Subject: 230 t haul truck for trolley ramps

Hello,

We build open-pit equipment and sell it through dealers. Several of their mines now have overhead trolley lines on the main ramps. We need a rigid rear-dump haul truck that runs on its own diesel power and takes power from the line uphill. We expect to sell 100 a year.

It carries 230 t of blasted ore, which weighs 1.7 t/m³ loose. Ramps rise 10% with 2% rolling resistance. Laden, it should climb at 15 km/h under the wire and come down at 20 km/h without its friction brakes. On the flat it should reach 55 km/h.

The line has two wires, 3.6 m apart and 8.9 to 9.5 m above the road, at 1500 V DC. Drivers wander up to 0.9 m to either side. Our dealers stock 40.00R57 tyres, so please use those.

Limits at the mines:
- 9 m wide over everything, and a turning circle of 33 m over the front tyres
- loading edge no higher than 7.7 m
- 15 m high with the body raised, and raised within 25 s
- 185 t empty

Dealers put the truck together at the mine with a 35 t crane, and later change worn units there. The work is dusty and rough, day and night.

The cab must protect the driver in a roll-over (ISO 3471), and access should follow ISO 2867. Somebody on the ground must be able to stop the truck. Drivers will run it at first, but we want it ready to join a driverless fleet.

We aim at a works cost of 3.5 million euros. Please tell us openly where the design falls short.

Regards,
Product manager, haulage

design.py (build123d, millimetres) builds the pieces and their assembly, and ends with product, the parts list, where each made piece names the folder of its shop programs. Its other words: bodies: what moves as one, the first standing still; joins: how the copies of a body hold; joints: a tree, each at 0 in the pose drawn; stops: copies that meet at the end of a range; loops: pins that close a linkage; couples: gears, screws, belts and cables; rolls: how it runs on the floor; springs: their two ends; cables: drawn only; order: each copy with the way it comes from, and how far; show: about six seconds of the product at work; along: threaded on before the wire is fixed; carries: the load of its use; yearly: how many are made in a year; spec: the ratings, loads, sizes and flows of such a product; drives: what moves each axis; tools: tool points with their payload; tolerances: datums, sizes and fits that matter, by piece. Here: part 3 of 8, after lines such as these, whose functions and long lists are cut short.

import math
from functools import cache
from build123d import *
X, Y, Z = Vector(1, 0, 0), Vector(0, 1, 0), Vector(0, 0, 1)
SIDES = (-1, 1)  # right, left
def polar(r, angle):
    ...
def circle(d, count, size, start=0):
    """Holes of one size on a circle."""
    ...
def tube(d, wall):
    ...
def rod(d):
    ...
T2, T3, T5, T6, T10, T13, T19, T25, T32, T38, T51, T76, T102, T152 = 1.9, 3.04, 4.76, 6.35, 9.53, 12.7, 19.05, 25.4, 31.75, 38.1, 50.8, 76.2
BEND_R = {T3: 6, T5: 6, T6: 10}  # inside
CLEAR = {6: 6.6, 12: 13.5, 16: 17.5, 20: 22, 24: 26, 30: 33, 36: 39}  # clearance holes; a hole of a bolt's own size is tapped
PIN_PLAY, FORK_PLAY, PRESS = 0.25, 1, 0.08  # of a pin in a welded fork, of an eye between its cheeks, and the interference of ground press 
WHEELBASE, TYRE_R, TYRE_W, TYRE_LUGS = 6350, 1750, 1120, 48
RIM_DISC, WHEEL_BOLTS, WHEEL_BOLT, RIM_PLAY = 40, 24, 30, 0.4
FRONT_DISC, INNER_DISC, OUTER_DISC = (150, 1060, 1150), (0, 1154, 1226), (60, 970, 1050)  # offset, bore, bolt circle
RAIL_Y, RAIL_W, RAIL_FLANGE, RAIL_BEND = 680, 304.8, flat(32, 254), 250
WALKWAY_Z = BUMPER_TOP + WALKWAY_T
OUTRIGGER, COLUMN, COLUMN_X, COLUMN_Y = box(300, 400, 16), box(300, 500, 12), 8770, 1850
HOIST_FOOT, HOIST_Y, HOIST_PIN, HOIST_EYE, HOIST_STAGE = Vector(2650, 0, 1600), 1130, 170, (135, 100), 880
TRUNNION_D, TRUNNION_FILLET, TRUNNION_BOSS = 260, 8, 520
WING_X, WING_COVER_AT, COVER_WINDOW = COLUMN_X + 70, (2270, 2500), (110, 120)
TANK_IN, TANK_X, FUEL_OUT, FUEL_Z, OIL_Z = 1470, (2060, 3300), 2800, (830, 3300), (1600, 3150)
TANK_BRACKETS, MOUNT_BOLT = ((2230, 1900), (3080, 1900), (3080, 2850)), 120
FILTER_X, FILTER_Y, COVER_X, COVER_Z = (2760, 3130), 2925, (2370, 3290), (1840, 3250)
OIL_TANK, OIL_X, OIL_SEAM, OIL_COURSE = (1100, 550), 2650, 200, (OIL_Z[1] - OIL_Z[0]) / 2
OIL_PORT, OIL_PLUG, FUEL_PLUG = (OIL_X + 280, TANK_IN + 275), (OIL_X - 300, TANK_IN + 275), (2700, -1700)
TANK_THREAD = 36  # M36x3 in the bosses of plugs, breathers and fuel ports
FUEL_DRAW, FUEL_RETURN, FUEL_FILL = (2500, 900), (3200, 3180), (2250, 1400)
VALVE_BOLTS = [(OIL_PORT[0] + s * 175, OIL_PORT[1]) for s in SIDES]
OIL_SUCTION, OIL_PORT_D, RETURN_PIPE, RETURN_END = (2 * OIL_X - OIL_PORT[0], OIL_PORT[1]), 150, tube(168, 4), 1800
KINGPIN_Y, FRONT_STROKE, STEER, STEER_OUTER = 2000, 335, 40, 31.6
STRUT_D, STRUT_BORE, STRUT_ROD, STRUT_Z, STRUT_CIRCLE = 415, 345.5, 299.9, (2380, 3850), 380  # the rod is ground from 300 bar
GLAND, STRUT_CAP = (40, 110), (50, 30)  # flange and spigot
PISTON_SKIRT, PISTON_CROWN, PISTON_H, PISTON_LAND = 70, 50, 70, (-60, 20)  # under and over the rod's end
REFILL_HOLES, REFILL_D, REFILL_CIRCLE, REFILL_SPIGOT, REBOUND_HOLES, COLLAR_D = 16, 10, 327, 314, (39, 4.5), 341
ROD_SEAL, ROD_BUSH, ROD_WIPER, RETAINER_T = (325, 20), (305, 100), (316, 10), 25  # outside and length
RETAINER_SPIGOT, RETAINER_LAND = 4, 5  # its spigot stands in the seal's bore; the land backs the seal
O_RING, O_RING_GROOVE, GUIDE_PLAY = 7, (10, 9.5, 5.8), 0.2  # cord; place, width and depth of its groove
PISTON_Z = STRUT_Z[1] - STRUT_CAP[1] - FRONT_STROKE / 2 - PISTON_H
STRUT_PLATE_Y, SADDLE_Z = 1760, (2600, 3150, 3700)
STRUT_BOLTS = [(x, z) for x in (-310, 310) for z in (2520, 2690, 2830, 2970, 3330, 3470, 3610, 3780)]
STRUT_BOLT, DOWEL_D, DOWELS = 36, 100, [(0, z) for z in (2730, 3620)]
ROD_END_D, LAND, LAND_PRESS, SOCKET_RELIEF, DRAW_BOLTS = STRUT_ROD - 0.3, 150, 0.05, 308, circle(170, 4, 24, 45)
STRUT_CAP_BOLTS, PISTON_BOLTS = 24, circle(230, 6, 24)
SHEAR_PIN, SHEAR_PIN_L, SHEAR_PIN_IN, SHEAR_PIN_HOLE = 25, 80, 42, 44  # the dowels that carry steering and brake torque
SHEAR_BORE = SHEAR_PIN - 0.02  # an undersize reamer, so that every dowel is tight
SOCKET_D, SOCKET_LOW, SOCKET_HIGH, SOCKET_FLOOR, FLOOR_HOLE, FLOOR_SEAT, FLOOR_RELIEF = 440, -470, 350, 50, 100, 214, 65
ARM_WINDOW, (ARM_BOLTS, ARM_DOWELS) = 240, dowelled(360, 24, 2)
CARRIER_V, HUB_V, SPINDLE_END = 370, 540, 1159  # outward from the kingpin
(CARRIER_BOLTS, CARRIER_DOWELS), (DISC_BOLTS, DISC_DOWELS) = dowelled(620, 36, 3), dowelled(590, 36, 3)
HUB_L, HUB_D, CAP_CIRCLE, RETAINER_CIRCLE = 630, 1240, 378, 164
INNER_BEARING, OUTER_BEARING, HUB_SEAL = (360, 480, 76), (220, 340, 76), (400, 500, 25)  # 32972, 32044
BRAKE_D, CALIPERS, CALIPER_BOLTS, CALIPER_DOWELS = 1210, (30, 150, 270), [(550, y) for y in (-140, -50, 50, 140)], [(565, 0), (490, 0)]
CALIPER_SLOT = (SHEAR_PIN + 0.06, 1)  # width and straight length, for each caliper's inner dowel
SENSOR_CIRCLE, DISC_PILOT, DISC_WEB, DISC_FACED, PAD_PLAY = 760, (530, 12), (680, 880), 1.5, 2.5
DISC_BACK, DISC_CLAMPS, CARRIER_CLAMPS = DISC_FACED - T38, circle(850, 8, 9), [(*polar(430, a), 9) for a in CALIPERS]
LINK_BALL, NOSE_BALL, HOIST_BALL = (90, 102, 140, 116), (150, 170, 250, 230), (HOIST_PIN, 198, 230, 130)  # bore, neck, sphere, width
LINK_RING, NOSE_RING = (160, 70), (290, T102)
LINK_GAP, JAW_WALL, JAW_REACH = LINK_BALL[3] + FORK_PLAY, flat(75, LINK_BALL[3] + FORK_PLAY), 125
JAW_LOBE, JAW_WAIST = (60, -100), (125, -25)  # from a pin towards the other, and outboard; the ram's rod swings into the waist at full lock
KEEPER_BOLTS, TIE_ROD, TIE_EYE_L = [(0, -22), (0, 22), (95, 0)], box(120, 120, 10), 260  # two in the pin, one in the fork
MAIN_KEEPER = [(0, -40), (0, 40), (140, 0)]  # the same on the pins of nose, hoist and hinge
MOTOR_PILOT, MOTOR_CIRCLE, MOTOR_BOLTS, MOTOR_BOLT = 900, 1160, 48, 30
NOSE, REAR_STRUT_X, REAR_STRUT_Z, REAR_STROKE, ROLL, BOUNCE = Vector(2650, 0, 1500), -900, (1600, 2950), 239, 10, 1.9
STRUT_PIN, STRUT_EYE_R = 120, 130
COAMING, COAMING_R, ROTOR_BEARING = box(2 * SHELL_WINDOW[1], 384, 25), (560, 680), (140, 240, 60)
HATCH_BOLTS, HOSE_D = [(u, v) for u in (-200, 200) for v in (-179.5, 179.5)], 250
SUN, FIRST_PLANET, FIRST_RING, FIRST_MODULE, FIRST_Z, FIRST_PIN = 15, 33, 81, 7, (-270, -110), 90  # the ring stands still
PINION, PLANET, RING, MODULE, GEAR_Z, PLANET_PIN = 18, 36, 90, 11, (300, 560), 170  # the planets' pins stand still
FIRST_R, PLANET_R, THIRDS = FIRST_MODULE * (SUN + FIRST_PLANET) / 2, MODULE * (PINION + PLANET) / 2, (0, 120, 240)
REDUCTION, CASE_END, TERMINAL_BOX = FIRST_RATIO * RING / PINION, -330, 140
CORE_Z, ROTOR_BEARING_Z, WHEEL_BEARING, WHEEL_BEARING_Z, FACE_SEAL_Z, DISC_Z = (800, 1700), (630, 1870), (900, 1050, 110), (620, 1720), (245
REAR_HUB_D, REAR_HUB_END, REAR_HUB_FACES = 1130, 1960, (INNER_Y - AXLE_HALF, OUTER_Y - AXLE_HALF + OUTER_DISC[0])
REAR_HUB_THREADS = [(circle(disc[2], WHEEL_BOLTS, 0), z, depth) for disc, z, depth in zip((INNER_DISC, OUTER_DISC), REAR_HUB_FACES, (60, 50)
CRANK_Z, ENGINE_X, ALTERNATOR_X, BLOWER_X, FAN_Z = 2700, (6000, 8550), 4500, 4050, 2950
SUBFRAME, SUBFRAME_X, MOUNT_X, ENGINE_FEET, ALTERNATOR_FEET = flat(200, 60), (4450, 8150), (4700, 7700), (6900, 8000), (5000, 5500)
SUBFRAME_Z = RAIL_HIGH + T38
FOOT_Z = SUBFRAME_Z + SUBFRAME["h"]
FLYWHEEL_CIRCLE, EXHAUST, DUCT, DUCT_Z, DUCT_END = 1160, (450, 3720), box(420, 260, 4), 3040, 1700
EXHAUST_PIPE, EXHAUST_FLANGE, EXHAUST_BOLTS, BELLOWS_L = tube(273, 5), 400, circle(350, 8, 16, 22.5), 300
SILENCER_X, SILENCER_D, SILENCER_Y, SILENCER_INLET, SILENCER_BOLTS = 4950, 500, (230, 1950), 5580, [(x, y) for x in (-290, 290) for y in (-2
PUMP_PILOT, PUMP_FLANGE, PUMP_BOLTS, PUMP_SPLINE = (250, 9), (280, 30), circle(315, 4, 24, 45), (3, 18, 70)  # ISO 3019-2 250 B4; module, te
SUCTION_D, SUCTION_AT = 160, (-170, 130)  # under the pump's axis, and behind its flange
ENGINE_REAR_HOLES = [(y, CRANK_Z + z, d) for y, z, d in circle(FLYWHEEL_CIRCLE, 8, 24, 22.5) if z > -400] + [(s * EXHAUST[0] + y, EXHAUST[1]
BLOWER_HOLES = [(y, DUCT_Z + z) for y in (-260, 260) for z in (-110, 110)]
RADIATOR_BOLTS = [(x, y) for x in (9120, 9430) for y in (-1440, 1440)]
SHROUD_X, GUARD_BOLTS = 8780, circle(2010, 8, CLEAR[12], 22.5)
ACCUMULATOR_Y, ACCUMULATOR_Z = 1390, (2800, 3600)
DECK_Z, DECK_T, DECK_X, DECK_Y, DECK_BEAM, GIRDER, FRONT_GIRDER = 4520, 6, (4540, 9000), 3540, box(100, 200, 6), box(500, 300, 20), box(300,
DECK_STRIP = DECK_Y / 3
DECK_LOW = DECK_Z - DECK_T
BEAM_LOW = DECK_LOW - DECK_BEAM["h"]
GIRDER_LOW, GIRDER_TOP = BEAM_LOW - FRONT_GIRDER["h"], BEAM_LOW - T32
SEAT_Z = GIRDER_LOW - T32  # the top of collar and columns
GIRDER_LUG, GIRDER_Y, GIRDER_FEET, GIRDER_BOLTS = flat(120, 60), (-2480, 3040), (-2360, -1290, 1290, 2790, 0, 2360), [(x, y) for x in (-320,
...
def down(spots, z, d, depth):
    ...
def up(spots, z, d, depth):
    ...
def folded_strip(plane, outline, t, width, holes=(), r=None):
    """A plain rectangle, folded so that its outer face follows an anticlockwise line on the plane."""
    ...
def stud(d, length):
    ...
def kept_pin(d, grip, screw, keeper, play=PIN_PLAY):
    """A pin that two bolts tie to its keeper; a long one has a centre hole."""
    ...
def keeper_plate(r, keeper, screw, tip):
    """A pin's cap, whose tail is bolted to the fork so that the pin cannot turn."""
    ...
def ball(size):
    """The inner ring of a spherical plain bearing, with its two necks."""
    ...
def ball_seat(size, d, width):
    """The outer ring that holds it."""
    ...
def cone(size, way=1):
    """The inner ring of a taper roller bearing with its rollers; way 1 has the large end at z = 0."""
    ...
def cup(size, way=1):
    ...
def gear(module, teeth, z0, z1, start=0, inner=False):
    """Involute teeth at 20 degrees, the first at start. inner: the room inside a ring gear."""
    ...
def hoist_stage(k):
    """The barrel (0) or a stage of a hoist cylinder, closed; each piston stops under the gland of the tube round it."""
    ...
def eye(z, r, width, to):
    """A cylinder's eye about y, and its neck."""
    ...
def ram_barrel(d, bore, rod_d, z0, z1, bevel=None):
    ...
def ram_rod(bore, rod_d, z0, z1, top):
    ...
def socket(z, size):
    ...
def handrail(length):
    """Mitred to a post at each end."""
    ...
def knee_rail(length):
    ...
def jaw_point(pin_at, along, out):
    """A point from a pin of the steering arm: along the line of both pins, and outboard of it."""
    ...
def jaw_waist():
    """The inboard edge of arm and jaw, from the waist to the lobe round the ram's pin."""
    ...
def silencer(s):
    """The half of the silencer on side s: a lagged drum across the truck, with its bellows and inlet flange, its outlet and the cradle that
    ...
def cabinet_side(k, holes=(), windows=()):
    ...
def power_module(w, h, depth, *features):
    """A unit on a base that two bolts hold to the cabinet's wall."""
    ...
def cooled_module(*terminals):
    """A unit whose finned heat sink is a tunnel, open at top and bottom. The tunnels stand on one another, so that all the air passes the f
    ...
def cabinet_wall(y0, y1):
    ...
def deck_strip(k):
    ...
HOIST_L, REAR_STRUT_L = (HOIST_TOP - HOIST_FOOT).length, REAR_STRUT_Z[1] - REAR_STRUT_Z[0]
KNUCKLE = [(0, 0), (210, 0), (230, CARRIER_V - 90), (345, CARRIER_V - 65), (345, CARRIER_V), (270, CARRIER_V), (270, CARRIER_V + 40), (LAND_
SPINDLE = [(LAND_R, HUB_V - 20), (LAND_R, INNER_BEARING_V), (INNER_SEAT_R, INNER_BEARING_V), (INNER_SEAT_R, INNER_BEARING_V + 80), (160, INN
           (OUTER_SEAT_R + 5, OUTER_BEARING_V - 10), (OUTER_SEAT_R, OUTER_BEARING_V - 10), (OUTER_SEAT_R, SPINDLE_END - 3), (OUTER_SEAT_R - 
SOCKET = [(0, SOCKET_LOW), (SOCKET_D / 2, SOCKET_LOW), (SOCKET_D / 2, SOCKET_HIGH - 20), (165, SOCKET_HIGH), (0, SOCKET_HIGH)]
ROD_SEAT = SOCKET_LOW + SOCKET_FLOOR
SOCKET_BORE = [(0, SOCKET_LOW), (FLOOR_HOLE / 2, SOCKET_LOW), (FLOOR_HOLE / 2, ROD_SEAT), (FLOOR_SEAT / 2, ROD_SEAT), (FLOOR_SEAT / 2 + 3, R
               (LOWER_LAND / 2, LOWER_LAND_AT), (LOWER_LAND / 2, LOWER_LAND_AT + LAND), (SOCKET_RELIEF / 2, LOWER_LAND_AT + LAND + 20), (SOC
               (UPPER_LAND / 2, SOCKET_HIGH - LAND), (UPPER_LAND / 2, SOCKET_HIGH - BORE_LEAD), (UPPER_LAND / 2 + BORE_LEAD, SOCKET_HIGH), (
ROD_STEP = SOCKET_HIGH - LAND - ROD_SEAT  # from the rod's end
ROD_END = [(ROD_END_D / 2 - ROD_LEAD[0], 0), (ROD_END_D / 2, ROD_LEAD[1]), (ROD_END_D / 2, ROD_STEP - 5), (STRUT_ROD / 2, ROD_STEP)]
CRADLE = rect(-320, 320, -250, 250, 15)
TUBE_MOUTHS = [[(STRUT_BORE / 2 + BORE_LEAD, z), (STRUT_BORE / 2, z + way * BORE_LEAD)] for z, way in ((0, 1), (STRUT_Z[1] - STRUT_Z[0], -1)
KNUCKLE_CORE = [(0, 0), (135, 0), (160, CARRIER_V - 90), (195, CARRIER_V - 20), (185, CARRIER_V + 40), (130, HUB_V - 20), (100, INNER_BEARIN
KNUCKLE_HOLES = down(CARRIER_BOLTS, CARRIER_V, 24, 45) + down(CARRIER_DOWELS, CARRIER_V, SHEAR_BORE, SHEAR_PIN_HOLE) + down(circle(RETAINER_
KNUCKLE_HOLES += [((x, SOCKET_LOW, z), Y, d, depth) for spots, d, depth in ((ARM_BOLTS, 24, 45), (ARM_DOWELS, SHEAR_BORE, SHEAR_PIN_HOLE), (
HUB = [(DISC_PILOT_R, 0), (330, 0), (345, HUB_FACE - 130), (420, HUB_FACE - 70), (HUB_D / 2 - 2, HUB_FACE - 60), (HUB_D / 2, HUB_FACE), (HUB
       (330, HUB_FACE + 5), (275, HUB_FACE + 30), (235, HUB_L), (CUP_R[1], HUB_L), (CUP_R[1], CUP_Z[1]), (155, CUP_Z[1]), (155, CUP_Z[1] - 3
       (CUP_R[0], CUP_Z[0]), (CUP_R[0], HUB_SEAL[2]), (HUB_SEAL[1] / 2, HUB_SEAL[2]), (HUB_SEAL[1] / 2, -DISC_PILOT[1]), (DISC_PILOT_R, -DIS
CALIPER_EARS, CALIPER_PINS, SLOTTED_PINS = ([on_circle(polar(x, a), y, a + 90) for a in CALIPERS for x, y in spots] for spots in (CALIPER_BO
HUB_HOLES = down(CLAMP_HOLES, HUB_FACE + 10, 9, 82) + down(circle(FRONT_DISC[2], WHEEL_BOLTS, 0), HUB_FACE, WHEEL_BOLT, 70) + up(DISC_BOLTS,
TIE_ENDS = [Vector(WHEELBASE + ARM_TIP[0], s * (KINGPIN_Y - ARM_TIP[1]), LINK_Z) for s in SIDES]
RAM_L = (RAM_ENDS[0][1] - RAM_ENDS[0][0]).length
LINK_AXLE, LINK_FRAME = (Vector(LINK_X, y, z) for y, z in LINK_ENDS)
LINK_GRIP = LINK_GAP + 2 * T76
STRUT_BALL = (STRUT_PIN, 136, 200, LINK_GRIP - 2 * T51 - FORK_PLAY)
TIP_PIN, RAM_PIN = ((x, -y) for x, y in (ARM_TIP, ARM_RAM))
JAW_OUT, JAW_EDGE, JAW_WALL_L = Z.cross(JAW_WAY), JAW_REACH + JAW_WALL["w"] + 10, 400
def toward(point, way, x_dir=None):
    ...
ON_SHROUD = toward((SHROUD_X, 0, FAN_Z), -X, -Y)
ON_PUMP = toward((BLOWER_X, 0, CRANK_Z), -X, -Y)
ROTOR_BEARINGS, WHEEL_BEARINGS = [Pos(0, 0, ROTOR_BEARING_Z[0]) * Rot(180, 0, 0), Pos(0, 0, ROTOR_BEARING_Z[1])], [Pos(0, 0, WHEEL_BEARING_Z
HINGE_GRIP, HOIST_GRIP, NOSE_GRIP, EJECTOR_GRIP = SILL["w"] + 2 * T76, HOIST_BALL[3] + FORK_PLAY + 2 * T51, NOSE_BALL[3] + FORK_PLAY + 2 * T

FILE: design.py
# Motorised wheels: z runs outward from the flange of the axle housing
def make_motor_frame():
    # the cooling air passes between the planets, through stator and rotor, and over the brakes to the slots of the cap;
    # drawn in one with the outer rings of the rotor's bearings and the inner rings of the wheel's
    (a, b), (c, d), pilot, seat = GEAR_Z, ROTOR_BEARING_Z, MOTOR_PILOT / 2, WHEEL_BEARING[0] / 2
    first, last = WHEEL_BEARING_Z[0], WHEEL_BEARING_Z[1] + WHEEL_BEARING[2]
    outside = [(425, -40), (pilot, -40), (pilot, 0), (620, 0), (620, 60), (500, 60), (470, 120), (470, first), (seat, first), (seat, last), (470, last), (470, d + 60), (345, d + 60), (345, 2010), (365, 2020), (365, 2040)]
    inside = [(200, 2040), (200, 2010), (300, 2010), (300, d + 60), (120, d + 60), (120, d), (390, d), (390, CORE_Z[0] - 20), (415, CORE_Z[0] - 40), (415, c), (120, c), (120, c - 60), (115, c - 60), (115, a - 1), (80.1, a - 1), (80.1, -40), (130, -40), (130, a - 70), (425, a - 70)]
    windows = [barrel((*polar(PLANET_R, angle), a - 1), (*polar(PLANET_R, angle), b + 1), MODULE * (PLANET + 3)) for angle in THIRDS]
    ducts = [barrel((*polar(370, angle + turn), a - 71), (*polar(370, angle + turn), c + 1), 100) for angle in THIRDS for turn in (51, 69)]
    outlets = [barrel((x, y, d - 1), (x, y, d + 61), size) for x, y, size in circle(480, 8, 110)]
    frame = built(revolved(outside + inside, up(circle(MOTOR_CIRCLE, MOTOR_BOLTS, 0), 0, CLEAR[MOTOR_BOLT], 60)), less=windows + ducts + outlets)
    rings = [place * cup(ROTOR_BEARING) for place in ROTOR_BEARINGS] + [place * cone(WHEEL_BEARING) for place in WHEEL_BEARINGS]
    return built(frame, motor_end_shield(), *rings, *[barrel((*polar(PLANET_R, angle), a - 1), (*polar(PLANET_R, angle), b + 1), PLANET_PIN) for angle in THIRDS])


def motor_end_shield():
    """The case of the first stage, with its ring gear and the terminal box."""
    a, b = FIRST_Z
    case = revolved([(31, CASE_END), (345, CASE_END), (345, 0), (130, 0), (130, -40), (300, -40), (300, b), (31, b), (31, a), (300, a), (300, a - 35), (31, a - 35)])
    return built(case, block(-150, 150, 130, 300, CASE_END - TERMINAL_BOX, CASE_END, 15), less=[gear(FIRST_MODULE, FIRST_RING, *FIRST_Z, inner=True)])


def make_motor_stator():
    # the core, and the end turns of its winding
    core = built(sleeve(506, 780, *CORE_Z), less=[barrel((x, y, CORE_Z[0]), (x, y, CORE_Z[1]), d) for x, y, d in circle(776, 18, 44)])
    turns = sleeve(530, 710, 0, 140)
    return built(core, Pos(0, 0, CORE_Z[0]) * Rot(180, 0, 0) * turns, Pos(0, 0, CORE_Z[1]) * turns)


def make_motor_rotor():
    # drawn in one with the inner rings of its bearings and its two brake discs
    (a, b), (c, d) = CORE_Z, ROTOR_BEARING_Z
    inboard = [(0, CASE_END - 30), (30, CASE_END - 30), (30, FIRST_Z[0]), (43, FIRST_Z[0]), (43, c - 65), (70, c - 65), (70, c), (90, c), (90, a), (190, a), (190, a - 50), (250, a - 50)]
    outboard = [(250, b + 50), (190, b + 50), (190, b), (90, b), (90, d), (70, d), (70, d + 65), (35, d + 65), (35, 2170), (0, 2170)]
    discs = [solid for z in DISC_Z for solid in (sleeve(0, 180, z - 15, z + 37), sleeve(0, 635, z, z + 22))]
    return built(revolved(inboard + outboard), gear(FIRST_MODULE, SUN, *FIRST_Z), *[place * cone(ROTOR_BEARING) for place in ROTOR_BEARINGS], *discs, less=[barrel((x, y, a), (x, y, b), size) for x, y, size in circle(280, 8, 70)])


def make_planet_carrier():
    # carries the first planets, and ends in the hollow sun of the second stage
    a, b = FIRST_Z
    cheeks = [sleeve(124, 470, a - 30, a - 1), revolved([(44.5, b + 1), (235, b + 1), (235, -41), (80, -41), (80, GEAR_Z[0]), (44.5, GEAR_Z[0])])]
    posts = [barrel((*polar(r, angle + turn), a - 1), (*polar(r, angle + turn), b + 1), d) for angle in THIRDS for r, turn, d in ((FIRST_R, 0, FIRST_PIN), (195, 60, 70))]
    return built(*cheeks, *posts, gear(MODULE, PINION, *GEAR_Z, 180 / PINION), less=[barrel((0, 0, b), (0, 0, GEAR_Z[1]), 89)])


def make_first_planet():
    # drawn in one with the two rows of rollers that run in its bore
    return built(gear(FIRST_MODULE, FIRST_PLANET, *FIRST_Z), less=[sleeve(0, FIRST_PIN + 0.1, *FIRST_Z)])


def make_planet():
    # drawn in one with its two rows of rollers
    return built(gear(MODULE, PLANET, *GEAR_Z), less=[sleeve(0, PLANET_PIN + 0.1, *GEAR_Z)])


def make_ring_gear():
    return built(sleeve(0, 1120, *GEAR_Z), less=[gear(MODULE, RING, *GEAR_Z, inner=True)])


def make_rear_hub():
    # the inner wheel passes the barrel with 12 of room and rides up a cone onto its pilot; an impact socket fits between bolts and barrel;
    # drawn in one with the cups of its bearings, its face seals and the end that carries the outer wheel
    r, (a, b), w, flange, face = REAR_HUB_D / 2, WHEEL_BEARING_Z, WHEEL_BEARING[2], *REAR_HUB_FACES
    (pilot, outer), end, seat = [(disc[1] - RIM_PLAY) / 2 for disc in (INNER_DISC, OUTER_DISC)], FACE_SEAL_Z[0], WHEEL_BEARING[1] / 2
    outside = [(seat, end), (610, end), (610, flange - 80), (665, flange - 80), (665, flange), (pilot, flange), (pilot, flange + RIM_DISC), (r, flange + RIM_DISC + 60), (r, face - 20), (r - 8, face),
               (outer, face), (outer, face + 25), (420, face + 25), (420, face - 5), (346, face - 5), (346, REAR_HUB_END)]
    inside = [(seat, REAR_HUB_END), (seat, b), (seat - 25, b), (seat - 25, a + w), (seat, a + w), (seat, GEAR_Z[1]), (560, GEAR_Z[1]), (560, GEAR_Z[0]), (seat, GEAR_Z[0])]
    fitted = [place * cup(WHEEL_BEARING) for place in WHEEL_BEARINGS] + [sleeve(940.4, WHEEL_BEARING[1], z, z + 40) for z in FACE_SEAL_Z]
    return built(revolved(outside + inside), *fitted, holes=[hole for spots, z, depth in REAR_HUB_THREADS for hole in down(spots, z, WHEEL_BOLT, depth)])


def make_motor_brake_caliper():
    # two that oil applies for service, and one that a spring applies for parking and oil releases
    return built(block(220, 375, -120, 120, 2040, 2180, 30), less=[barrel((0, 0, z - 1), (0, 0, z + 23), 642) for z in DISC_Z])


def make_motor_speed_sensor():
    return block(-10, 10, -150, -32, CASE_END - 20, CASE_END)


def make_rear_hub_cap():
    dome = banded([(440, 2035), (470, 2035), (470, 2170, 30), (400, 2200), (0, 2200), (0, 2192), (398, 2192), (440, 2170)])
    with BuildPart() as cap:
        add(dome)
        with BuildSketch(Plane.XY.offset(2185)):
            for angle in (-45, 135):
                SlotArc(Edge.make_circle(270, start_angle=angle, end_angle=angle + 90), 130)
        extrude(amount=20, mode=Mode.SUBTRACT)
    return cap.part


# Pins, struts and link of the rear axle
def make_nose_pin():
    return kept_pin(NOSE_BALL[0], NOSE_GRIP, 24, MAIN_KEEPER)


def make_rear_strut_barrel():
    return built(ram_barrel(340, 290, 260, 190, 960), *eye(0, STRUT_EYE_R, 90, 200), less=[socket(0, STRUT_BALL)])


def make_rear_strut_rod():
    return built(ram_rod(290, 260, 240 + REAR_STROKE / 2, 885 - REAR_STROKE / 2, REAR_STRUT_L - 200), *eye(REAR_STRUT_L, STRUT_EYE_R, 90, REAR_STRUT_L - 210), less=[socket(REAR_STRUT_L, STRUT_BALL)])


def make_rear_strut_ball():
    return ball(STRUT_BALL)


def make_strut_pin():
    return kept_pin(STRUT_PIN, LINK_GRIP, 16, KEEPER_BOLTS)


def make_strut_pin_cap():
    return keeper_plate(75, KEEPER_BOLTS, 16, 25)


def make_transverse_link():
    length = (LINK_FRAME - LINK_AXLE).length
    return plate(Plane(LINK_AXLE - X * T76 / 2, x_dir=LINK_FRAME - LINK_AXLE, z_dir=X), link(length, 120, 130), T76, [(u, 0, LINK_RING[0] - PRESS) for u in (0, length)])


# Front struts
def make_strut_tube():
    # both mouths lead the O-rings in; they are countersunk at 45 degrees, not 15
    holes = up(circle(STRUT_CIRCLE, 12, 0), STRUT_Z[0], 16, 45) + down(circle(STRUT_CIRCLE, STRUT_CAP_BOLTS, 0), STRUT_Z[1], 16, 45)
    length = sawn(tube(STRUT_D, (STRUT_D - STRUT_BORE) / 2), (0, 0, STRUT_Z[0]), (0, 0, STRUT_Z[1]), X, holes=holes)
    return worked(length, *[revolved([(0, mouth[0][1]), *mouth, (0, mouth[1][1])]) for mouth in TUBE_MOUTHS])


def make_strut_saddle():
    r, back = STRUT_D / 2, STRUT_PLATE_Y - KINGPIN_Y
    return level_plate([(-265, back), (265, back), (235, -20), polar(r, -6), Via(polar(r, -90)), polar(r, -174), (-235, -20)], T51)


def make_strut_plate():
    return side_plate(rect(-360, 360, 2460, STRUT_Z[1], 30), T51, sized(STRUT_BOLTS, CLEAR[STRUT_BOLT]) + sized(DOWELS, DOWEL_D), y=STRUT_PLATE_Y - KINGPIN_Y - T51 / 2)


def make_strut_gland():
    # the seal sits at the outer end, so that the guide bush runs in the oil
    r, fit, (flange, spigot) = STRUT_ROD / 2 + 0.5, STRUT_BORE / 2 - 0.04, GLAND
    seal, floor, bush = ROD_SEAL[0] / 2, RETAINER_SPIGOT + ROD_SEAL[1] - flange, (ROD_BUSH[0] - PRESS) / 2
    outline = [(seal, -flange), (STRUT_D / 2 - 2, -flange), (STRUT_D / 2, 2 - flange), (STRUT_D / 2, 0), (fit, 0), (fit, spigot - 2), (fit - 1, spigot), (bush, spigot), (bush, spigot - ROD_BUSH[1]),
               (r, spigot - ROD_BUSH[1]), (r, floor), (seal, floor)]
    return with_groove(revolved(outline, up(circle(STRUT_CIRCLE, 12, 0), -flange, CLEAR[16], flange)))


def make_strut_seal():
    return sleeve(STRUT_ROD, ROD_SEAL[0], RETAINER_SPIGOT - GLAND[0], RETAINER_SPIGOT + ROD_SEAL[1] - GLAND[0])


def make_strut_bush():
    return sleeve(STRUT_ROD + GUIDE_PLAY, ROD_BUSH[0], GLAND[1] - ROD_BUSH[1], GLAND[1])


def make_seal_retainer():
    # the gland centres it, and its bore is relieved under the land, where the loaded rod leans further
    r, relief, wiper, fit, top = STRUT_ROD / 2 + 0.5, STRUT_ROD / 2 + 1, ROD_WIPER[0] / 2, ROD_SEAL[0] / 2 - 0.04, RETAINER_T + RETAINER_SPIGOT
    outline = [(wiper, 0), (STRUT_D / 2 - 2, 0), (STRUT_D / 2, 2), (STRUT_D / 2, RETAINER_T), (fit, RETAINER_T), (fit, top - 1), (fit - 0.5, top), (r, top), (r, top - RETAINER_LAND),
               (relief, top - RETAINER_LAND - 2), (relief, ROD_WIPER[1]), (wiper, ROD_WIPER[1])]
    return revolved(outline, up(circle(STRUT_CIRCLE, 12, 0), 0, CLEAR[16], RETAINER_T))


def make_strut_wiper():
    return sleeve(STRUT_ROD, ROD_WIPER[0], 0, ROD_WIPER[1])


def make_strut_rod():
    # its end is ground down a step, with a lead-in for the knuckle; it is too long for the lathe, so it passes its seals in a fitting sleeve
    length = sawn(rod(STRUT_ROD), (0, 0, TYRE_R + ROD_SEAT), (0, 0, PISTON_Z), X, holes=down(PISTON_BOLTS, PISTON_Z, 24, 48) + up(DRAW_BOLTS, TYRE_R + ROD_SEAT, 24, 48))
    return worked(length, revolved([*ROD_END, (STRUT_ROD, ROD_STEP), (STRUT_ROD, 0)]))


def make_rebound_collar():
    # meets the gland at full droop, and bears on the piston
    return sawn(tube(COLLAR_D, (COLLAR_D - STRUT_ROD + PRESS) / 2), (0, 0, STRUT_Z[0] + GLAND[1] + FRONT_STROKE / 2), (0, 0, PISTON_Z - PISTON_SKIRT), X)


def make_strut_piston():
    # its skirt is pressed over the rod and carries the kingpin's side load; the bolts only hold it down. Its holes refill the ring round the rod
    r, seat, spigot, (low, high) = (STRUT_BORE - GUIDE_PLAY) / 2, (STRUT_ROD - PRESS) / 2, REFILL_SPIGOT / 2, PISTON_LAND
    outside = [(spigot, -PISTON_SKIRT), (spigot, low), (r - 1, low), (r, low + 2), (r, high - 2), (r - 1, high), (155, high), (155, PISTON_H)]
    outline = [(0, 0), (seat, 0), (seat, 1 - PISTON_SKIRT), (seat + 1, -PISTON_SKIRT), *outside, (143, PISTON_H), (143, PISTON_CROWN), (0, PISTON_CROWN)]
    return revolved(outline, down(PISTON_BOLTS, PISTON_CROWN, CLEAR[24], PISTON_CROWN) + up(circle(REFILL_CIRCLE, REFILL_HOLES, 0), low, REFILL_D, high - low))


def make_valve_ring():
    # lies open on the collar while the strut closes; on the rebound the oil lifts it over the piston's holes and is throttled in its own, of which some six are open however it lies
    return level_plate(COLLAR_D, T3, [(0, 0, REFILL_SPIGOT + 0.6), *circle(REFILL_CIRCLE, *REBOUND_HOLES)], z=PISTON_Z - PISTON_SKIRT)


def make_strut_cap():
    fit, (flange, spigot) = STRUT_BORE / 2 - 0.04, STRUT_CAP
    outline = [(0, -flange), (STRUT_D / 2 - 2, -flange), (STRUT_D / 2, 2 - flange), (STRUT_D / 2, 0), (fit, 0), (fit, spigot - 2), (fit - 1, spigot), (0, spigot)]
    return with_groove(revolved(outline, up(circle(STRUT_CIRCLE, STRUT_CAP_BOLTS, 0), -flange, CLEAR[16], flange) + up([(0, 0)], -flange, 16, flange + spigot)))


def make_strut_o_ring():
    # stretched into its groove, which it fills to 70%, and squeezed 17%; drawn with its free section
    z, width, depth = O_RING_GROOVE
    r, middle = (STRUT_BORE - depth) / 2, z + width / 2
    return revolved([(r + u, middle + v) for u, v, d in circle(O_RING, 12, 0)])


def make_charging_valve():
    return built(stud(16, 20), barrel((0, 0, 0), (0, 0, 45), 34), barrel((0, 0, 30), (0, 45, 30), 16))

# Front wheel ends: z runs outward from the kingpin
def make_knuckle():
    # one casting with its spindle; in place of a taper it has two short lands of different size, and a floor that carries the rod, which bolts draw onto it
    with BuildPart() as knuckle:
        add(revolved(KNUCKLE + SPINDLE))
        add(Rot(-90, 0, 0) * revolved(SOCKET))
        add([Rot(-90, 0, 0) * revolved(SOCKET_BORE), revolved(KNUCKLE_CORE)], mode=Mode.SUBTRACT)
        add([drill(*hole) for hole in KNUCKLE_HOLES], mode=Mode.SUBTRACT)
    return knuckle.part


def carrier_blank(pilots=(), slots=()):
    outline = [corner for a in CALIPERS for corner in ((*polar(630, a - 17), 30), (*polar(630, a + 17), 30), (*polar(400, a + 60), 150))]
    holes = [(0, 0, 542), *sized(CARRIER_BOLTS + CALIPER_EARS, CLEAR[24]), *sized(CARRIER_DOWELS + CALIPER_PINS, SHEAR_BORE), (*polar(SENSOR_CIRCLE / 2, CALIPERS[2]), 16), *CARRIER_CLAMPS, *pilots]
    return level_plate(outline, T38, holes, slots, z=CARRIER_V)


def make_brake_carrier():
    # a caliper comes with its two dowel holes: the outer dowel places it, the inner one stands in a radial slot, and the brake force bears on both
    return carrier_blank(slots=[long_hole(spot, a, *CALIPER_SLOT) for spot, a in zip(SLOTTED_PINS, CALIPERS)])


def make_dowel_pin():
    # m6, pressed into reamed holes; those of disc, carrier and steering arm are reamed together with hub or knuckle once bolted up, and each pair stays together
    r = (SHEAR_PIN + 0.02) / 2
    return revolved([(0, 0), (r - 1, 0), (r, 3), (r, SHEAR_PIN_L - 3), (r - 1, SHEAR_PIN_L), (0, SHEAR_PIN_L)])


def make_wheel_speed_sensor():
    return built(stud(16, 20), barrel((0, 0, 0), (0, 0, HUB_V + DISC_BACK - T38 - CARRIER_V - 3), 24))


def make_front_hub():
    return revolved(HUB, HUB_HOLES)


def make_inner_bearing_cup():
    return cup(INNER_BEARING)


def make_inner_bearing_cone():
    return cone(INNER_BEARING)


def make_hub_seal():
    return sleeve(HUB_SEAL[0], HUB_SEAL[1], 0, HUB_SEAL[2])


def make_outer_bearing_cup():
    return cup(OUTER_BEARING, -1)


def make_outer_bearing_cone():
    return cone(OUTER_BEARING, -1)


def brake_blank(pilot):
    return level_plate(BRAKE_D, T38, [(0, 0, pilot), *sized(DISC_BOLTS, CLEAR[24]), *sized(DISC_DOWELS, SHEAR_BORE), *circle(SENSOR_CIRCLE, 24, 60, 7.5), *DISC_CLAMPS], z=DISC_BACK)


def make_brake_disc():
    # faced where it meets the hub and on both sides where the pads run; the speed sensor counts its ring of large holes
    return built(brake_blank(DISC_PILOT[0]), less=[sleeve(0, DISC_WEB[0], 0, DISC_FACED), *[sleeve(DISC_WEB[1], BRAKE_D + 2, z, z + DISC_FACED) for z in (0, DISC_BACK)]])


def make_bearing_shim():
    # sets the play of the wheel bearings, and is centred in the outer one
    return level_plate(OUTER_BEARING[0] - 0.3, 1, circle(RETAINER_CIRCLE, 6, CLEAR[24]), z=SPINDLE_END)


def make_bearing_retainer():
    return level_plate(265, T32, circle(RETAINER_CIRCLE, 6, CLEAR[24]), z=SPINDLE_END + 1)


def make_front_hub_cap():
    # set in flange sealant over the greased bearings
    return revolved([(145, 0), (205, 0), (205, 14), (172, 14), (150, 90), (95, 105), (90, 140), (0, 140), (0, 60), (120, 60), (145, 35)], down(circle(CAP_CIRCLE, 8, 0), 14, CLEAR[12], 14))


def make_front_caliper():
    low, disc = CARRIER_V + T38, HUB_V + DISC_BACK + DISC_FACED
    housing = built(block(450, 660, -200, 200, low, HUB_V + 85, 40) & barrel((0, 0, 0), (0, 0, 600), 1330), *[barrel((535, y, HUB_V), (535, y, HUB_V + 100), 110) for y in (-110, 0, 110)])
    return built(housing, less=[barrel((0, 0, disc - PAD_PLAY), (0, 0, HUB_V + PAD_PLAY), BRAKE_D + 10)], holes=up(CALIPER_BOLTS, low, 24, 60) + up(CALIPER_DOWELS, low, SHEAR_BORE, SHEAR_PIN_HOLE))


# Steering
def make_steering_arm():
    # twelve dowels take the kingpin's torque; the draw bolts are reached through its window
    front, corner, back = polar(SOCKET_D / 2, 105), jaw_point(TIP_PIN, -20, JAW_EDGE), polar(SOCKET_D / 2, 280)
    inboard = [*round_eye(corner, TIP_PIN, 105, jaw_waist()[0][:2]), *jaw_waist(), (*jaw_point(RAM_PIN, 100, JAW_LOBE[1]), 300)]
    outline = [front, jaw_point(RAM_PIN, 20, JAW_EDGE), (*corner, 30), *inboard, back, Via(polar(SOCKET_D / 2, 20))]
    return level_plate(outline, T102, [(0, 0, ARM_WINDOW), *sized(ARM_BOLTS, CLEAR[24]), *sized(ARM_DOWELS, SHEAR_BORE), *sized((TIP_PIN, RAM_PIN), LINK_BALL[0])], z=-T102 / 2)


def make_steering_jaw():
    # with its wall it makes the arm a fork
    corners = ((RAM_PIN, 125, JAW_LOBE[1], 70), (RAM_PIN, 20, JAW_EDGE, 15), (TIP_PIN, -20, JAW_EDGE, 15), (TIP_PIN, -125, JAW_LOBE[1], 70), (TIP_PIN, *JAW_LOBE, 70))
    outline = [(*jaw_point(at, along, out), r) for at, along, out, r in corners] + jaw_waist()
    return level_plate(outline, T51, sized((TIP_PIN, RAM_PIN), LINK_BALL[0]) + [(*jaw_point(at, 0, KEEPER_BOLTS[2][0]), 16) for at in (TIP_PIN, RAM_PIN)], z=-T51 / 2)


def make_jaw_wall():
    out = JAW_REACH + JAW_WALL["w"] / 2
    return sawn(JAW_WALL, (0, out, 0), (JAW_WALL_L, out, 0))


def make_tie_rod_tube():
    return sawn(TIE_ROD, TIE_ENDS[0] + Y * (TIE_EYE_L + T25), TIE_ENDS[1] - Y * (TIE_EYE_L + T25), X)


def make_tie_rod_end():
    return side_plate(rect(-65, 65, -65, 65, 20), T25, y=-TIE_EYE_L - T25 / 2)


def make_tie_rod_eye():
    return level_plate(lug((60, -TIE_EYE_L), (0, 0), 118, (-60, -TIE_EYE_L)), T76, [(0, 0, LINK_RING[0] - PRESS)], z=-T76 / 2)


def make_link_bearing_ring():
    # drawn in one with its seals
    return ball_seat(LINK_BALL, *LINK_RING)


def make_link_bearing_ball():
    return ball(LINK_BALL)


def make_steering_cylinder():
    # its gland is bevelled, to pass the tie rod's eye at full lock
    return built(ram_barrel(186, 150, 90, 130, 960, bevel=(35, 55)), *eye(0, 100, 70, 140), less=[barrel((0, -35, 0), (0, 35, 0), LINK_RING[0] - PRESS)])


def make_steering_rod():
    return built(ram_rod(150, 90, 510, 600, RAM_L - 130), *eye(RAM_L, 100, 70, RAM_L - 140), less=[barrel((0, -35, RAM_L), (0, 35, RAM_L), LINK_RING[0] - PRESS)])


def make_link_pin():
    return kept_pin(LINK_BALL[0], LINK_GRIP, 16, KEEPER_BOLTS, 0.08)


def make_link_pin_cap():
    return keeper_plate(60, KEEPER_BOLTS, 16, 25)


# Power module and hydraulics
def make_subframe_rail():
    holes = down([(x + dx, 0) for x in MOUNT_X for dx in (-MOUNT_BOLT, MOUNT_BOLT)], FOOT_Z, CLEAR[24], SUBFRAME["h"]) + down([(x + dx, 0) for x in ENGINE_FEET + ALTERNATOR_FEET for dx in (-60, 60)], FOOT_Z, 24, SUBFRAME["h"])
    return sawn(SUBFRAME, *[(x, 0, SUBFRAME_Z + SUBFRAME["h"] / 2) for x in SUBFRAME_X], holes=holes)


def make_subframe_tie():
    return cross_plate([(-580, FOOT_Z), (-580, SUBFRAME_Z), (-510, SUBFRAME_Z), (-510, 1850, 100), (510, 1850, 100), (510, SUBFRAME_Z), (580, SUBFRAME_Z), (580, FOOT_Z), (500, FOOT_Z), (430, 2000, 60), (-430, 2000, 60), (-500, FOOT_Z)], T38)


def make_engine():
    rear, front = ENGINE_X
    crankcase = extrude(Plane.YZ.offset(rear + 200).location * shape([(-380, 1880), (380, 1880), (420, 2250), (500, 2400), (500, 2950), (880, 3380), (560, 3680), (0, 3250), (-560, 3680), (-880, 3380), (-500, 2950), (-500, 2400), (-420, 2250)]), front - rear - 350, dir=X)
    covers = [Pos(6400 + 260 * k, s * 720, 3530) * Rot(-s * 43.2, 0, 0) * block(-110, 110, -170, 170, -20, 110, 30) for k in range(8) for s in SIDES]
    turbos = [solid for x in (6550, 7900) for s in SIDES for solid in (barrel((x - 170, s * 250, 3720), (x + 170, s * 250, 3720), 200), Pos(x + 90, s * 250, 3720) * Rot(0, 90, 0) * sleeve(130, 380, -60, 60), block(x - 150, x - 30, s * 250 - 60, s * 250 + 60, 3400, 3700))]
    pipes = [barrel((rear + 60, s * EXHAUST[0], EXHAUST[1]), (6500, s * 300, EXHAUST[1]), 250) for s in SIDES] + [barrel((6300, s * 760, 3130), (8250, s * 760, 3130), 240) for s in SIDES]
    outlets = [barrel((rear, s * EXHAUST[0], EXHAUST[1]), (rear + 90, s * EXHAUST[0], EXHAUST[1]), EXHAUST_FLANGE) for s in SIDES]
    inlets = [barrel((7990, s * 250, 3850), (7990, s * 520, 3850), 200) for s in SIDES]
    filters = [barrel((x, -560, 2520), (x, -560, 2950), 130) for x in (7250, 7420, 7590)]
    ends = [barrel((rear, 0, CRANK_Z), (rear + 220, 0, CRANK_Z), 1240) & block(0, 9000, -505, 505, 0, 9000) + block(0, 9000, -700, 700, FOOT_Z + 20, 9000), block(front - 160, front - 60, -480, 480, 2300, 3350, 40), barrel((front - 70, 0, CRANK_Z - 150), (front + 50, 0, CRANK_Z - 150), 480), barrel((front - 70, 0, FAN_Z), (8830, 0, FAN_Z), 220)]
    fan = [toward((8830, 0, FAN_Z), X) * solid for solid in (barrel((0, 0, 0), (0, 0, 130), 520), *[Rot(0, 0, 45 * k) * Pos(0, 0, 65) * Rot(22, 0, 0) * block(200, 940, -140, 140, -5, 5, 40) for k in range(8)])]
    feet = [block(x - 110, x + 110, -780, 780, FOOT_Z, FOOT_Z + 50) for x in ENGINE_FEET]
    holes = down([(x + dx, s * RAIL_Y) for x in ENGINE_FEET for dx in (-60, 60) for s in SIDES], FOOT_Z + 50, CLEAR[24], 50) + [((rear, y, z), X, d, 45) for y, z, d in ENGINE_REAR_HOLES]
    return built(crankcase, *covers, *turbos, *pipes, *outlets, *inlets, *filters, *ends, *fan, *feet, less=[barrel((rear, 0, CRANK_Z), (rear + 20, 0, CRANK_Z), 647.7)], holes=holes)


def make_alternator():
    # the rear end of its shaft is splined for the pumps, which centre in a bore of the case
    front, rear = ENGINE_X[0], ALTERNATOR_X + 50
    drum = toward((0, 0, CRANK_Z), X) * revolved([(0, BLOWER_X), (470, BLOWER_X), (470, rear - 120), (380, rear - 100), (380, rear), (540, rear + 40), (540, front - 40), (610, front - 40), (610, front), (323.7, front), (323.7, front + 15), (0, front + 15)])
    ribs = [toward((x, 0, CRANK_Z), X) * sleeve(1000, 1130, 0, 40) for x in (4750, 5230, 5720)]
    feet = [block(x - 110, x + 110, -780, 780, FOOT_Z, FOOT_Z + 50) for x in ALTERNATOR_FEET]
    holes = down([(x + dx, s * RAIL_Y) for x in ALTERNATOR_FEET for dx in (-60, 60) for s in SIDES], FOOT_Z + 50, CLEAR[24], 50) + [((front - 40, y, z), X, CLEAR[d], 40) for y, z, d in ENGINE_REAR_HOLES if d == 24] + [((BLOWER_X, y, z), X, 16, 40) for y, z in BLOWER_HOLES]
    holes += [((BLOWER_X, y, CRANK_Z + z), X, d, 48) for y, z, d in PUMP_BOLTS]
    pump_drive = [ON_PUMP * sleeve(0, PUMP_PILOT[0], -PUMP_PILOT[1] - 1, 0), ON_PUMP * gear(*PUMP_SPLINE[:2], -PUMP_SPLINE[2] - 5, 0, inner=True)]
    return built(drum, *ribs, *feet, block(5050, 5550, -220, 220, 3200, 3420, 20), block(BLOWER_X, 4350, -300, 300, 2850, 3220), less=pump_drive, holes=holes)


def make_exhaust_flange():
    return cross_plate(EXHAUST_FLANGE, T13, [(0, 0, EXHAUST_PIPE["d"] - 2 * EXHAUST_PIPE["wall"]), *[(y, z, CLEAR[d]) for y, z, d in EXHAUST_BOLTS]], x=T13 / 2)


def make_exhaust_pipe():
    return sawn(EXHAUST_PIPE, (SILENCER_INLET + T13, 0, 0), (ENGINE_X[0] - T13, 0, 0))


def make_silencer():
    # a drum for each bank of the engine, and a balance pipe between them
    return built(*map(silencer, SIDES))


def make_pump_stack():
    half, t = PUMP_FLANGE[0] / 2, PUMP_FLANGE[1]
    drive_end = [block(-half, half, -half, half, 0, t, 25), sleeve(0, PUMP_PILOT[0] - 0.07, -PUMP_PILOT[1], 0), gear(*PUMP_SPLINE[:2], -PUMP_SPLINE[2], -PUMP_PILOT[1])]
    ports = [barrel((0, *SUCTION_AT), (0, 0, SUCTION_AT[1]), SUCTION_D), *[barrel((-130, 0, z), (130, 0, z), 90) for z in (360, 640)]]
    return built(*drive_end, block(-95, 95, -120, 120, t, 480, 50), barrel((0, 0, 480), (0, 0, 800), 230), *ports, holes=down(PUMP_BOLTS, t, CLEAR[24], t))


def make_duct_flange():
    return cross_plate(rect(-295, 295, DUCT_Z - 160, DUCT_Z + 160, 15), T10, sized(BLOWER_HOLES, CLEAR[16]), [rect(-205, 205, DUCT_Z - 125, DUCT_Z + 125, 5)], BLOWER_X - T10 / 2)


def make_air_duct():
    return sawn(DUCT, (BLOWER_X - T10, 0, DUCT_Z), (DUCT_END, 0, DUCT_Z))


def make_duct_end():
    return cross_plate(rect(-215, 215, DUCT_Z - 145, DUCT_Z + 145, 15), T6, [(0, DUCT_Z, HOSE_D - 10)], x=DUCT_END - T6 / 2)


def make_accumulator():
    bottle = banded([(0, 2560), (140, 2560, 120), (140, 3860, 120), (0, 3860)], 3)
    straps = [block(130, 150, -205, 205, z - 40, z + 40) for z in ACCUMULATOR_Z]
    return built(bottle, *straps, holes=[((130, dy, z), X, CLEAR[16], 20) for dy in (-170, 170) for z in ACCUMULATOR_Z])


def make_radiator():
    core = block(9080, 9470, -1380, 1380, WALKWAY_Z + 20, 4280)
    tanks = [block(9050, 9500, -1400, 1400, z, z + 260, 30) for z in (WALKWAY_Z, 4040)]
    shroud = ON_SHROUD * revolved([(975, -300), (995, -300), (995, -20), (1025, -20), (1025, 0), (975, 0)], down(GUARD_BOLTS, 0, 12, 20))
    return built(core, *tanks, shroud, block(9060, 9490, -1480, 1480, WALKWAY_Z, WALKWAY_Z + 20), less=[block(9450, 9480, y - 12, y + 12, 2120, 4000) for y in range(-1250, 1251, 125)], holes=down(RADIATOR_BOLTS, WALKWAY_Z + 20, CLEAR[16], 20))


def make_fan_guard():
    wires = [block(math.sqrt(max(132 ** 2 - v ** 2, 0)), math.sqrt(985 ** 2 - v ** 2), v - 3, v + 3, 0, 6) for v in range(-945, 960, 30)]
    spokes = [Rot(0, 0, a) * block(130, 990, -5, 5, 0, 12) for a in (-85, -45, 0, 45, 85)]
    return built(sleeve(250, 280, 0, 6), sleeve(1950, 2050, 0, 6), *wires, *spokes, less=[block(-1100, 2, -1100, 1100, -1, 13)], holes=down([spot for spot in GUARD_BOLTS if spot[0] > 0], 6, CLEAR[12], 6))


def make_hoist_barrel():
    return built(hoist_stage(0), *eye(0, *HOIST_EYE, 160), less=[socket(0, HOIST_BALL)])


def make_hoist_ball():
    # its bore is chamfered to clear the trunnion's fillet
    r, half, edge = HOIST_PIN / 2, HOIST_BALL[3] / 2, TRUNNION_FILLET
    return built(ball(HOIST_BALL), less=[revolved([(0, -half), (r + edge, -half), (r, edge - half), (r, half - edge), (r + edge, half), (0, half)])])


def make_hoist_first_stage():
    return hoist_stage(1)


def make_hoist_second_stage():
    return hoist_stage(2)


def make_hoist_rod():
    return built(hoist_stage(3), *eye(HOIST_L, *HOIST_EYE, 1730), less=[socket(HOIST_L, HOIST_BALL)])


# Tanks
def make_fuel_tank_lid():
    return level_plate(rect(*TANK_X, -FUEL_OUT, -TANK_IN), T10, [(*FUEL_PLUG, CLEAR[TANK_THREAD])])


def make_fuel_tank_side():
    return side_plate(rect(*TANK_X, *FUEL_Z), T10, [(*FUEL_DRAW, CLEAR[24]), (*FUEL_FILL, 52)], y=T10 / 2 - FUEL_OUT)


def make_fuel_tank_back():
    return side_plate(rect(*TANK_X, *FUEL_Z), T19, [(*FUEL_RETURN, CLEAR[24])], y=-TANK_IN - T19 / 2)


def make_fuel_tank_baffle():
    return level_plate(rect(TANK_X[0] + T10, TANK_X[1] - T10, T10 - FUEL_OUT, -TANK_IN - T19), T5, [(2680, y, 350) for y in (-2450, -1750)], z=2000)


def make_fuel_tank_end():
    return cross_plate(rect(T10 - FUEL_OUT, -TANK_IN - T19, FUEL_Z[0], sum(FUEL_Z) / 2), T10)


def make_fuel_receiver():
    return revolved([(26, 0), (55, 0), (55, 20), (42, 20), (42, 110), (0, 110), (0, 100), (26, 100)])


def make_filter_head():
    return level_plate(rect(*COVER_X, -FUEL_OUT - 200, -FUEL_OUT), T25, [(x, -FILTER_Y, 24) for x in FILTER_X])


def make_service_box_side():
    return cross_plate(rect(-FUEL_OUT - 195, -FUEL_OUT, *COVER_Z), T5)


def make_service_box_front():
    return side_plate(rect(*COVER_X, *COVER_Z), T5, [(COVER_X[0] + 130, COVER_Z[1] - z, 50) for z in (110, 200, 290)], y=-FUEL_OUT - 195 - T5 / 2)


def make_tank_splash_guard():
    return cross_plate([(-FUEL_OUT - 220, FUEL_Z[0] + 900), (-FUEL_OUT - 60, FUEL_Z[0]), (-FUEL_OUT, FUEL_Z[0]), (-FUEL_OUT, FUEL_Z[1]), (-FUEL_OUT - 220, FUEL_Z[1])], T10, x=TANK_X[0] + 30)


def make_oil_tank_shell():
    # two make a course; the upper course is turned over, so that no seams cross
    x, y = (size / 2 for size in OIL_TANK)
    return folded_strip(Plane.XY, [(x, OIL_SEAM - y), (x, y), (-x, y), (-x, y - OIL_SEAM)], T6, OIL_COURSE)


def make_oil_tank_lid():
    # the valve block returns the oil through its port; turned round it is the floor, where the strainer stands in the port
    return level_plate(rect(OIL_X - 560, OIL_X + 560, TANK_IN - 10, TANK_IN + 560, 25), T19, [(*OIL_PLUG, CLEAR[TANK_THREAD]), (*OIL_PORT, OIL_PORT_D), *sized(VALVE_BOLTS, 16)], z=OIL_Z[1])


def make_return_pipe():
    # ends 700 under the lowest level of the oil, and opens away from the strainer
    return sawn(RETURN_PIPE, (*OIL_PORT, OIL_Z[1]), (*OIL_PORT, RETURN_END), X, end=X - Z)


def make_suction_strainer():
    # its flange is set in sealant; the mesh is drawn as a plain wall
    basket = revolved([(70, -80), (SUCTION_D / 2, -80), (SUCTION_D / 2, -20), (OIL_PORT_D / 2 - 1, -20), (OIL_PORT_D / 2 - 1, 395), (OIL_PORT_D / 2 - 6, 400), (0, 400), (0, 396), (70, 396)])
    return built(basket, level_plate(rect(-200, 200, -110, 110, 30), 20, [(0, 0, 144), *[(x - OIL_PORT[0], 0, CLEAR[16]) for x, y in VALVE_BOLTS]], z=-20))


def make_tank_boss():
    return level_plate(70, T25, [(0, 0, TANK_THREAD)])


def make_fuel_filter():
    return built(stud(24, 24), banded([(0, 0), (110, 0), (110, 260), (120, 260), (120, 800, 90), (0, 800)]))


def make_tank_plug():
    return built(stud(TANK_THREAD, 24), barrel((0, 0, 0), (0, 0, 16), 50))


def make_tank_breather():
    # passes the air for all the oil that the hoist cylinders draw and return
    return built(stud(TANK_THREAD, 24), barrel((0, 0, 0), (0, 0, 20), 50), barrel((0, 0, 20), (0, 0, 110), 120))


def make_valve_block():
    return built(block(-200, 200, -150, 150, 0, 20, 10), block(-150, 150, -150, 150, 20, 200), *[barrel((x, 0, 200), (x, 0, 270), 60) for x in (-100, 0, 100)], holes=down([(s * 175, 0) for s in SIDES], 20, CLEAR[16], 20))


# Deck
def make_girder_foot():
    return level_plate(rect(-370, 370, -180, 180, 25), T32, sized(GIRDER_BOLTS, 24), z=GIRDER_TOP)


def make_cab_bearer():
    return sawn(CAB_BEARER, *[(x, 0, BEAM_LOW + CAB_BEARER["h"] / 2) for x in (WHEELBASE - 400, DECK_X[1] - DECK_BEAM["w"])])


def make_cab_seat():
    bolts = [(u - 50, v - BEARER_IN) for u, v in POST_BOLTS]
    return sawn(CAB_SEAT, *[(s * 270, 0, DECK_LOW - CAB_SEAT["h"] / 2) for s in SIDES], holes=down(bolts, DECK_LOW, 24, CAB_SEAT["h"]))


def make_silencer_hanger():
    return level_plate(CRADLE, T19, sized(SILENCER_BOLTS, 16), z=BEAM_LOW - T19)


def make_deck_beam():
    return sawn(DECK_BEAM, *[(x, 0, BEAM_LOW + 100) for x in (DECK_X[0] + 100, DECK_X[1] - 100)])


def make_front_girder():
    return sawn(FRONT_GIRDER, *[(COLUMN_X, s * (COLUMN_Y + 240), BEAM_LOW - 150) for s in SIDES], X)


def make_front_girder_foot():
    return level_plate(rect(-245, 245, -240, 240, 20), T32, sized(COLUMN_BOLTS, 24), z=SEAT_Z)


def make_deck_end_beam():
    return sawn(DECK_BEAM, (0, 0, 0), (0, DECK_Y - 50, 0), X, end=Y - X, holes=[((50, y, 0), -X, 6, 10) for y in MARKER_Y])


def make_deck_side_beam():
    return sawn(DECK_BEAM, (DECK_X[0] + 50, 0, 0), (DECK_X[1] - 50, 0, 0), start=X + Y, end=X - Y, holes=[((MARKER_X, 50, 0), -Y, 6, 10)])


def make_deck_plate_grid():
    return deck_strip(0)


def make_deck_plate_right():
    return deck_strip(1)


def make_deck_plate_cabinet():
    return deck_strip(2)


def make_deck_plate_middle():
    return deck_strip(3)


def make_deck_plate_cab():
    return deck_strip(4)


def make_deck_plate_left():
    return deck_strip(5)


def make_cleaner_hanger():
    return level_plate(rect(8420, 8930, -560, 790, 15), T19, sized(CLEANER_BOLTS, 16), z=-T19 / 2)


def make_mirror_arm():
    return level_plate(lug((100, -MIRROR_OUT), (0, 0), 55, (-100, -MIRROR_OUT)), T25, [(0, 0, 24)], z=-T25)


def make_stay_pad():
    # reaches over the deck's beam and its end beam, which take the stay's load
    outline = rect(-180, DECK_X[1] - DECK_BEAM["w"] / 2 - STAY_FOOT[0], DECK_STRIP - STAY_FOOT[1], 120, 15)
    return level_plate(outline, T19, [(y, x, 16) for x, y in PORTAL_BOLTS], z=-T19 / 2)


def make_cable_guard():
    return side_plate([(7950, DECK_Z), (8380, DECK_Z), (8380, DECK_Z + 560, 40), (8250, DECK_Z + 560, 40)], T10, y=-STAY_FOOT[1] - 110)


def make_post_foot():
    # under each post of a handrail, and each grab rail on the bumper
    return sawn(POST_FOOT, *[(x, 0, POST_FOOT["h"] / 2) for x in (-24, 56)])


def make_handrail_post():
    # drilled for the knee rail
    return sawn(HANDRAIL, (0, 0, POST_FOOT["h"]), (0, 0, HANDRAIL_H), end=X + Z, holes=[((-30, 0, HANDRAIL_H / 2), X, KNEE_RAIL["d"], 60)])


def make_handrail_long():
    return handrail(LONG_RAIL)


def make_knee_rail_long():
    return knee_rail(LONG_RAIL)


def make_handrail_short():
    return handrail(SHORT_RAIL)


def make_knee_rail_short():
    return knee_rail(SHORT_RAIL)


def make_handrail_narrow():
    return handrail(NARROW_RAIL)

# Retarding grid
def make_resistor_bank():
    ribbons = [block(x - 6, x + 6, -330, 330, 40, 640) for x in range(-300, 301, 50)]
    return built(block(-370, 370, -350, 350, 0, 40), block(-370, 370, -350, 350, 640, 680), *ribbons, *[block(x - 15, x + 15, -350, 350, 40, 640) for x in (-355, 355)], holes=up(BANK_FEET, 0, 16, 35))


def make_grid_blower():
    # its plate shuts the back of a bank: it draws through the inner screen and blows straight through the bank and the outer one
    on_axis = toward((0, 0, GRID_FAN_Z), Y, X)
    case = built(block(-370, 370, 0, 10, 0, 720), block(-280, 280, 10, 110, 0, 50), on_axis * sleeve(0, 670, 10, 180), less=[on_axis * sleeve(0, 650, 0, 180)], holes=up(GRID_BLOWER_FEET, 0, 16, 35))
    return built(case, *[on_axis * solid for solid in (sleeve(0, 260, 20, 390), block(-330, 330, -10, 10, 100, 170), block(-10, 10, -330, 330, 100, 170))], block(-60, 60, 250, 380, 0, 260))


def make_grid_end():
    x, y = (GRID_X[0] - GRID_X[1]) / 2, (GRID_Y[1] - GRID_Y[0]) / 2
    return folded_strip(Plane.XY, [(x + GRID_RETURN, y), (x, y), (x, -y), (x + GRID_RETURN, -y)], T5, GRID_H)


def make_grid_side():
    (x, z), (a, b) = GRID_COVER_AT, COVER_WINDOW
    windows = [rect(middle - 400, middle + 400, DECK_Z + 80, DECK_Z + GRID_H - 70, 20) for middle in GRID_WINDOWS] + [rect(x - a, x + a, z - b, z + b, 20)]
    return side_plate(rect(GRID_X[0] + GRID_RETURN, GRID_X[1] - GRID_RETURN, DECK_Z, DECK_Z + GRID_H), T5, [(x + u, z + v, 6) for u, v in GRID_COVER_BOLTS], windows)


def make_grid_cover():
    # also on the wings of the columns
    return level_plate(rect(-150, 150, -160, 160, 20), T5, sized(GRID_COVER_BOLTS, CLEAR[6]))


def make_grid_screen():
    # slots of 8, 30 from the live ribbons, as ISO 13857 allows; 0.31 m2 are open
    return side_plate(rect(-420, 420, 60, GRID_H - 50), T3, windows=[rect(u - 126, u + 126, z, z + 8) for u in (-264, 0, 264) for z in range(90, 712, 12)])


def make_grid_screen_frame():
    return side_plate(rect(-445, 445, 35, GRID_H - 20, 20), T13, windows=[rect(-400, 400, 80, GRID_H - 70, 20)])


def make_grid_lid():
    # both ends are folded down
    (rear, front), top = (x + s * 15 for s, x in zip(SIDES, GRID_X)), DECK_Z + GRID_H + T5
    return folded_strip(Plane.XZ.offset(-GRID_MIDDLE), [(front, top - 45), (front, top), (rear, top), (rear, top - 45)], T5, GRID_Y[1] - GRID_Y[0] + 20, down(GRID_BOLTS, top, CLEAR[16], T5))


# Control cabinet
def make_cabinet_sole():
    # also in the grid box, as the ledges of its lid, and under the lid where the posts of the handrail stand
    return sawn(SOLE, *[(x, 0, DECK_Z + SOLE["h"] / 2) for x in SOLE_X], holes=up([(x, 0) for x in SOLE_BOLT_X], DECK_Z, 16, SOLE["h"]))


def make_cabinet_wall_right():
    return cabinet_wall(CABINET_Y[0], CABINET_SEAM)


def make_cabinet_wall_left():
    return cabinet_wall(CABINET_SEAM, CABINET_Y[1])


def make_cabinet_side_right():
    return cabinet_side(0, [(BREAKER_AT[0] + x, BREAKER_AT[1] + z, CLEAR[12]) for x, z in BREAKER_BOLTS] + [(*BREAKER_WAY, 150)])


def make_cabinet_side_left():
    # the cooling air leaves by slots that no finger passes
    return cabinet_side(1, windows=[rect(5950, 6390, z, z + 8) for z in range(5484, 6264, 16)])


def make_cabinet_rail():
    # under and over the doors
    return sawn(CABINET_RAIL, *[(CABINET_X[1] - CABINET_RAIL["h"] / 2, y, CABINET_RAIL["w"] / 2) for y in CABINET_Y], Z)


def make_cabinet_roof():
    # both eaves are folded down
    (t, width), eave = CABINET_ROOF, CABINET_TOP - 28
    right, left = (y + s * (T5 + BEND_R[T3] + t) for s, y in zip(SIDES, CABINET_Y))
    return folded_strip(Plane.YZ.offset(CABINET_X[0] + width / 2), [(left, eave), (left, CABINET_TOP + t), (right, CABINET_TOP + t), (right, eave)], t, width, r=BEND_R[T3])


def make_phase_module():
    # three for each inverter, and one as the chopper of each resistor bank
    return cooled_module(*[block(x - 25, x + 25, -120, -60, 380, 420) for x in (-90, 0, 90)])


def make_link_capacitor():
    return power_module(480, 330, 300, *[barrel((x, 0, 300), (x, 0, 350), 50) for x in (-120, 120)])


def make_rectifier():
    return cooled_module(*[barrel((x, y, 380), (x, y, 420), 70) for x in (-110, 0, 110) for y in (-80, 80)])
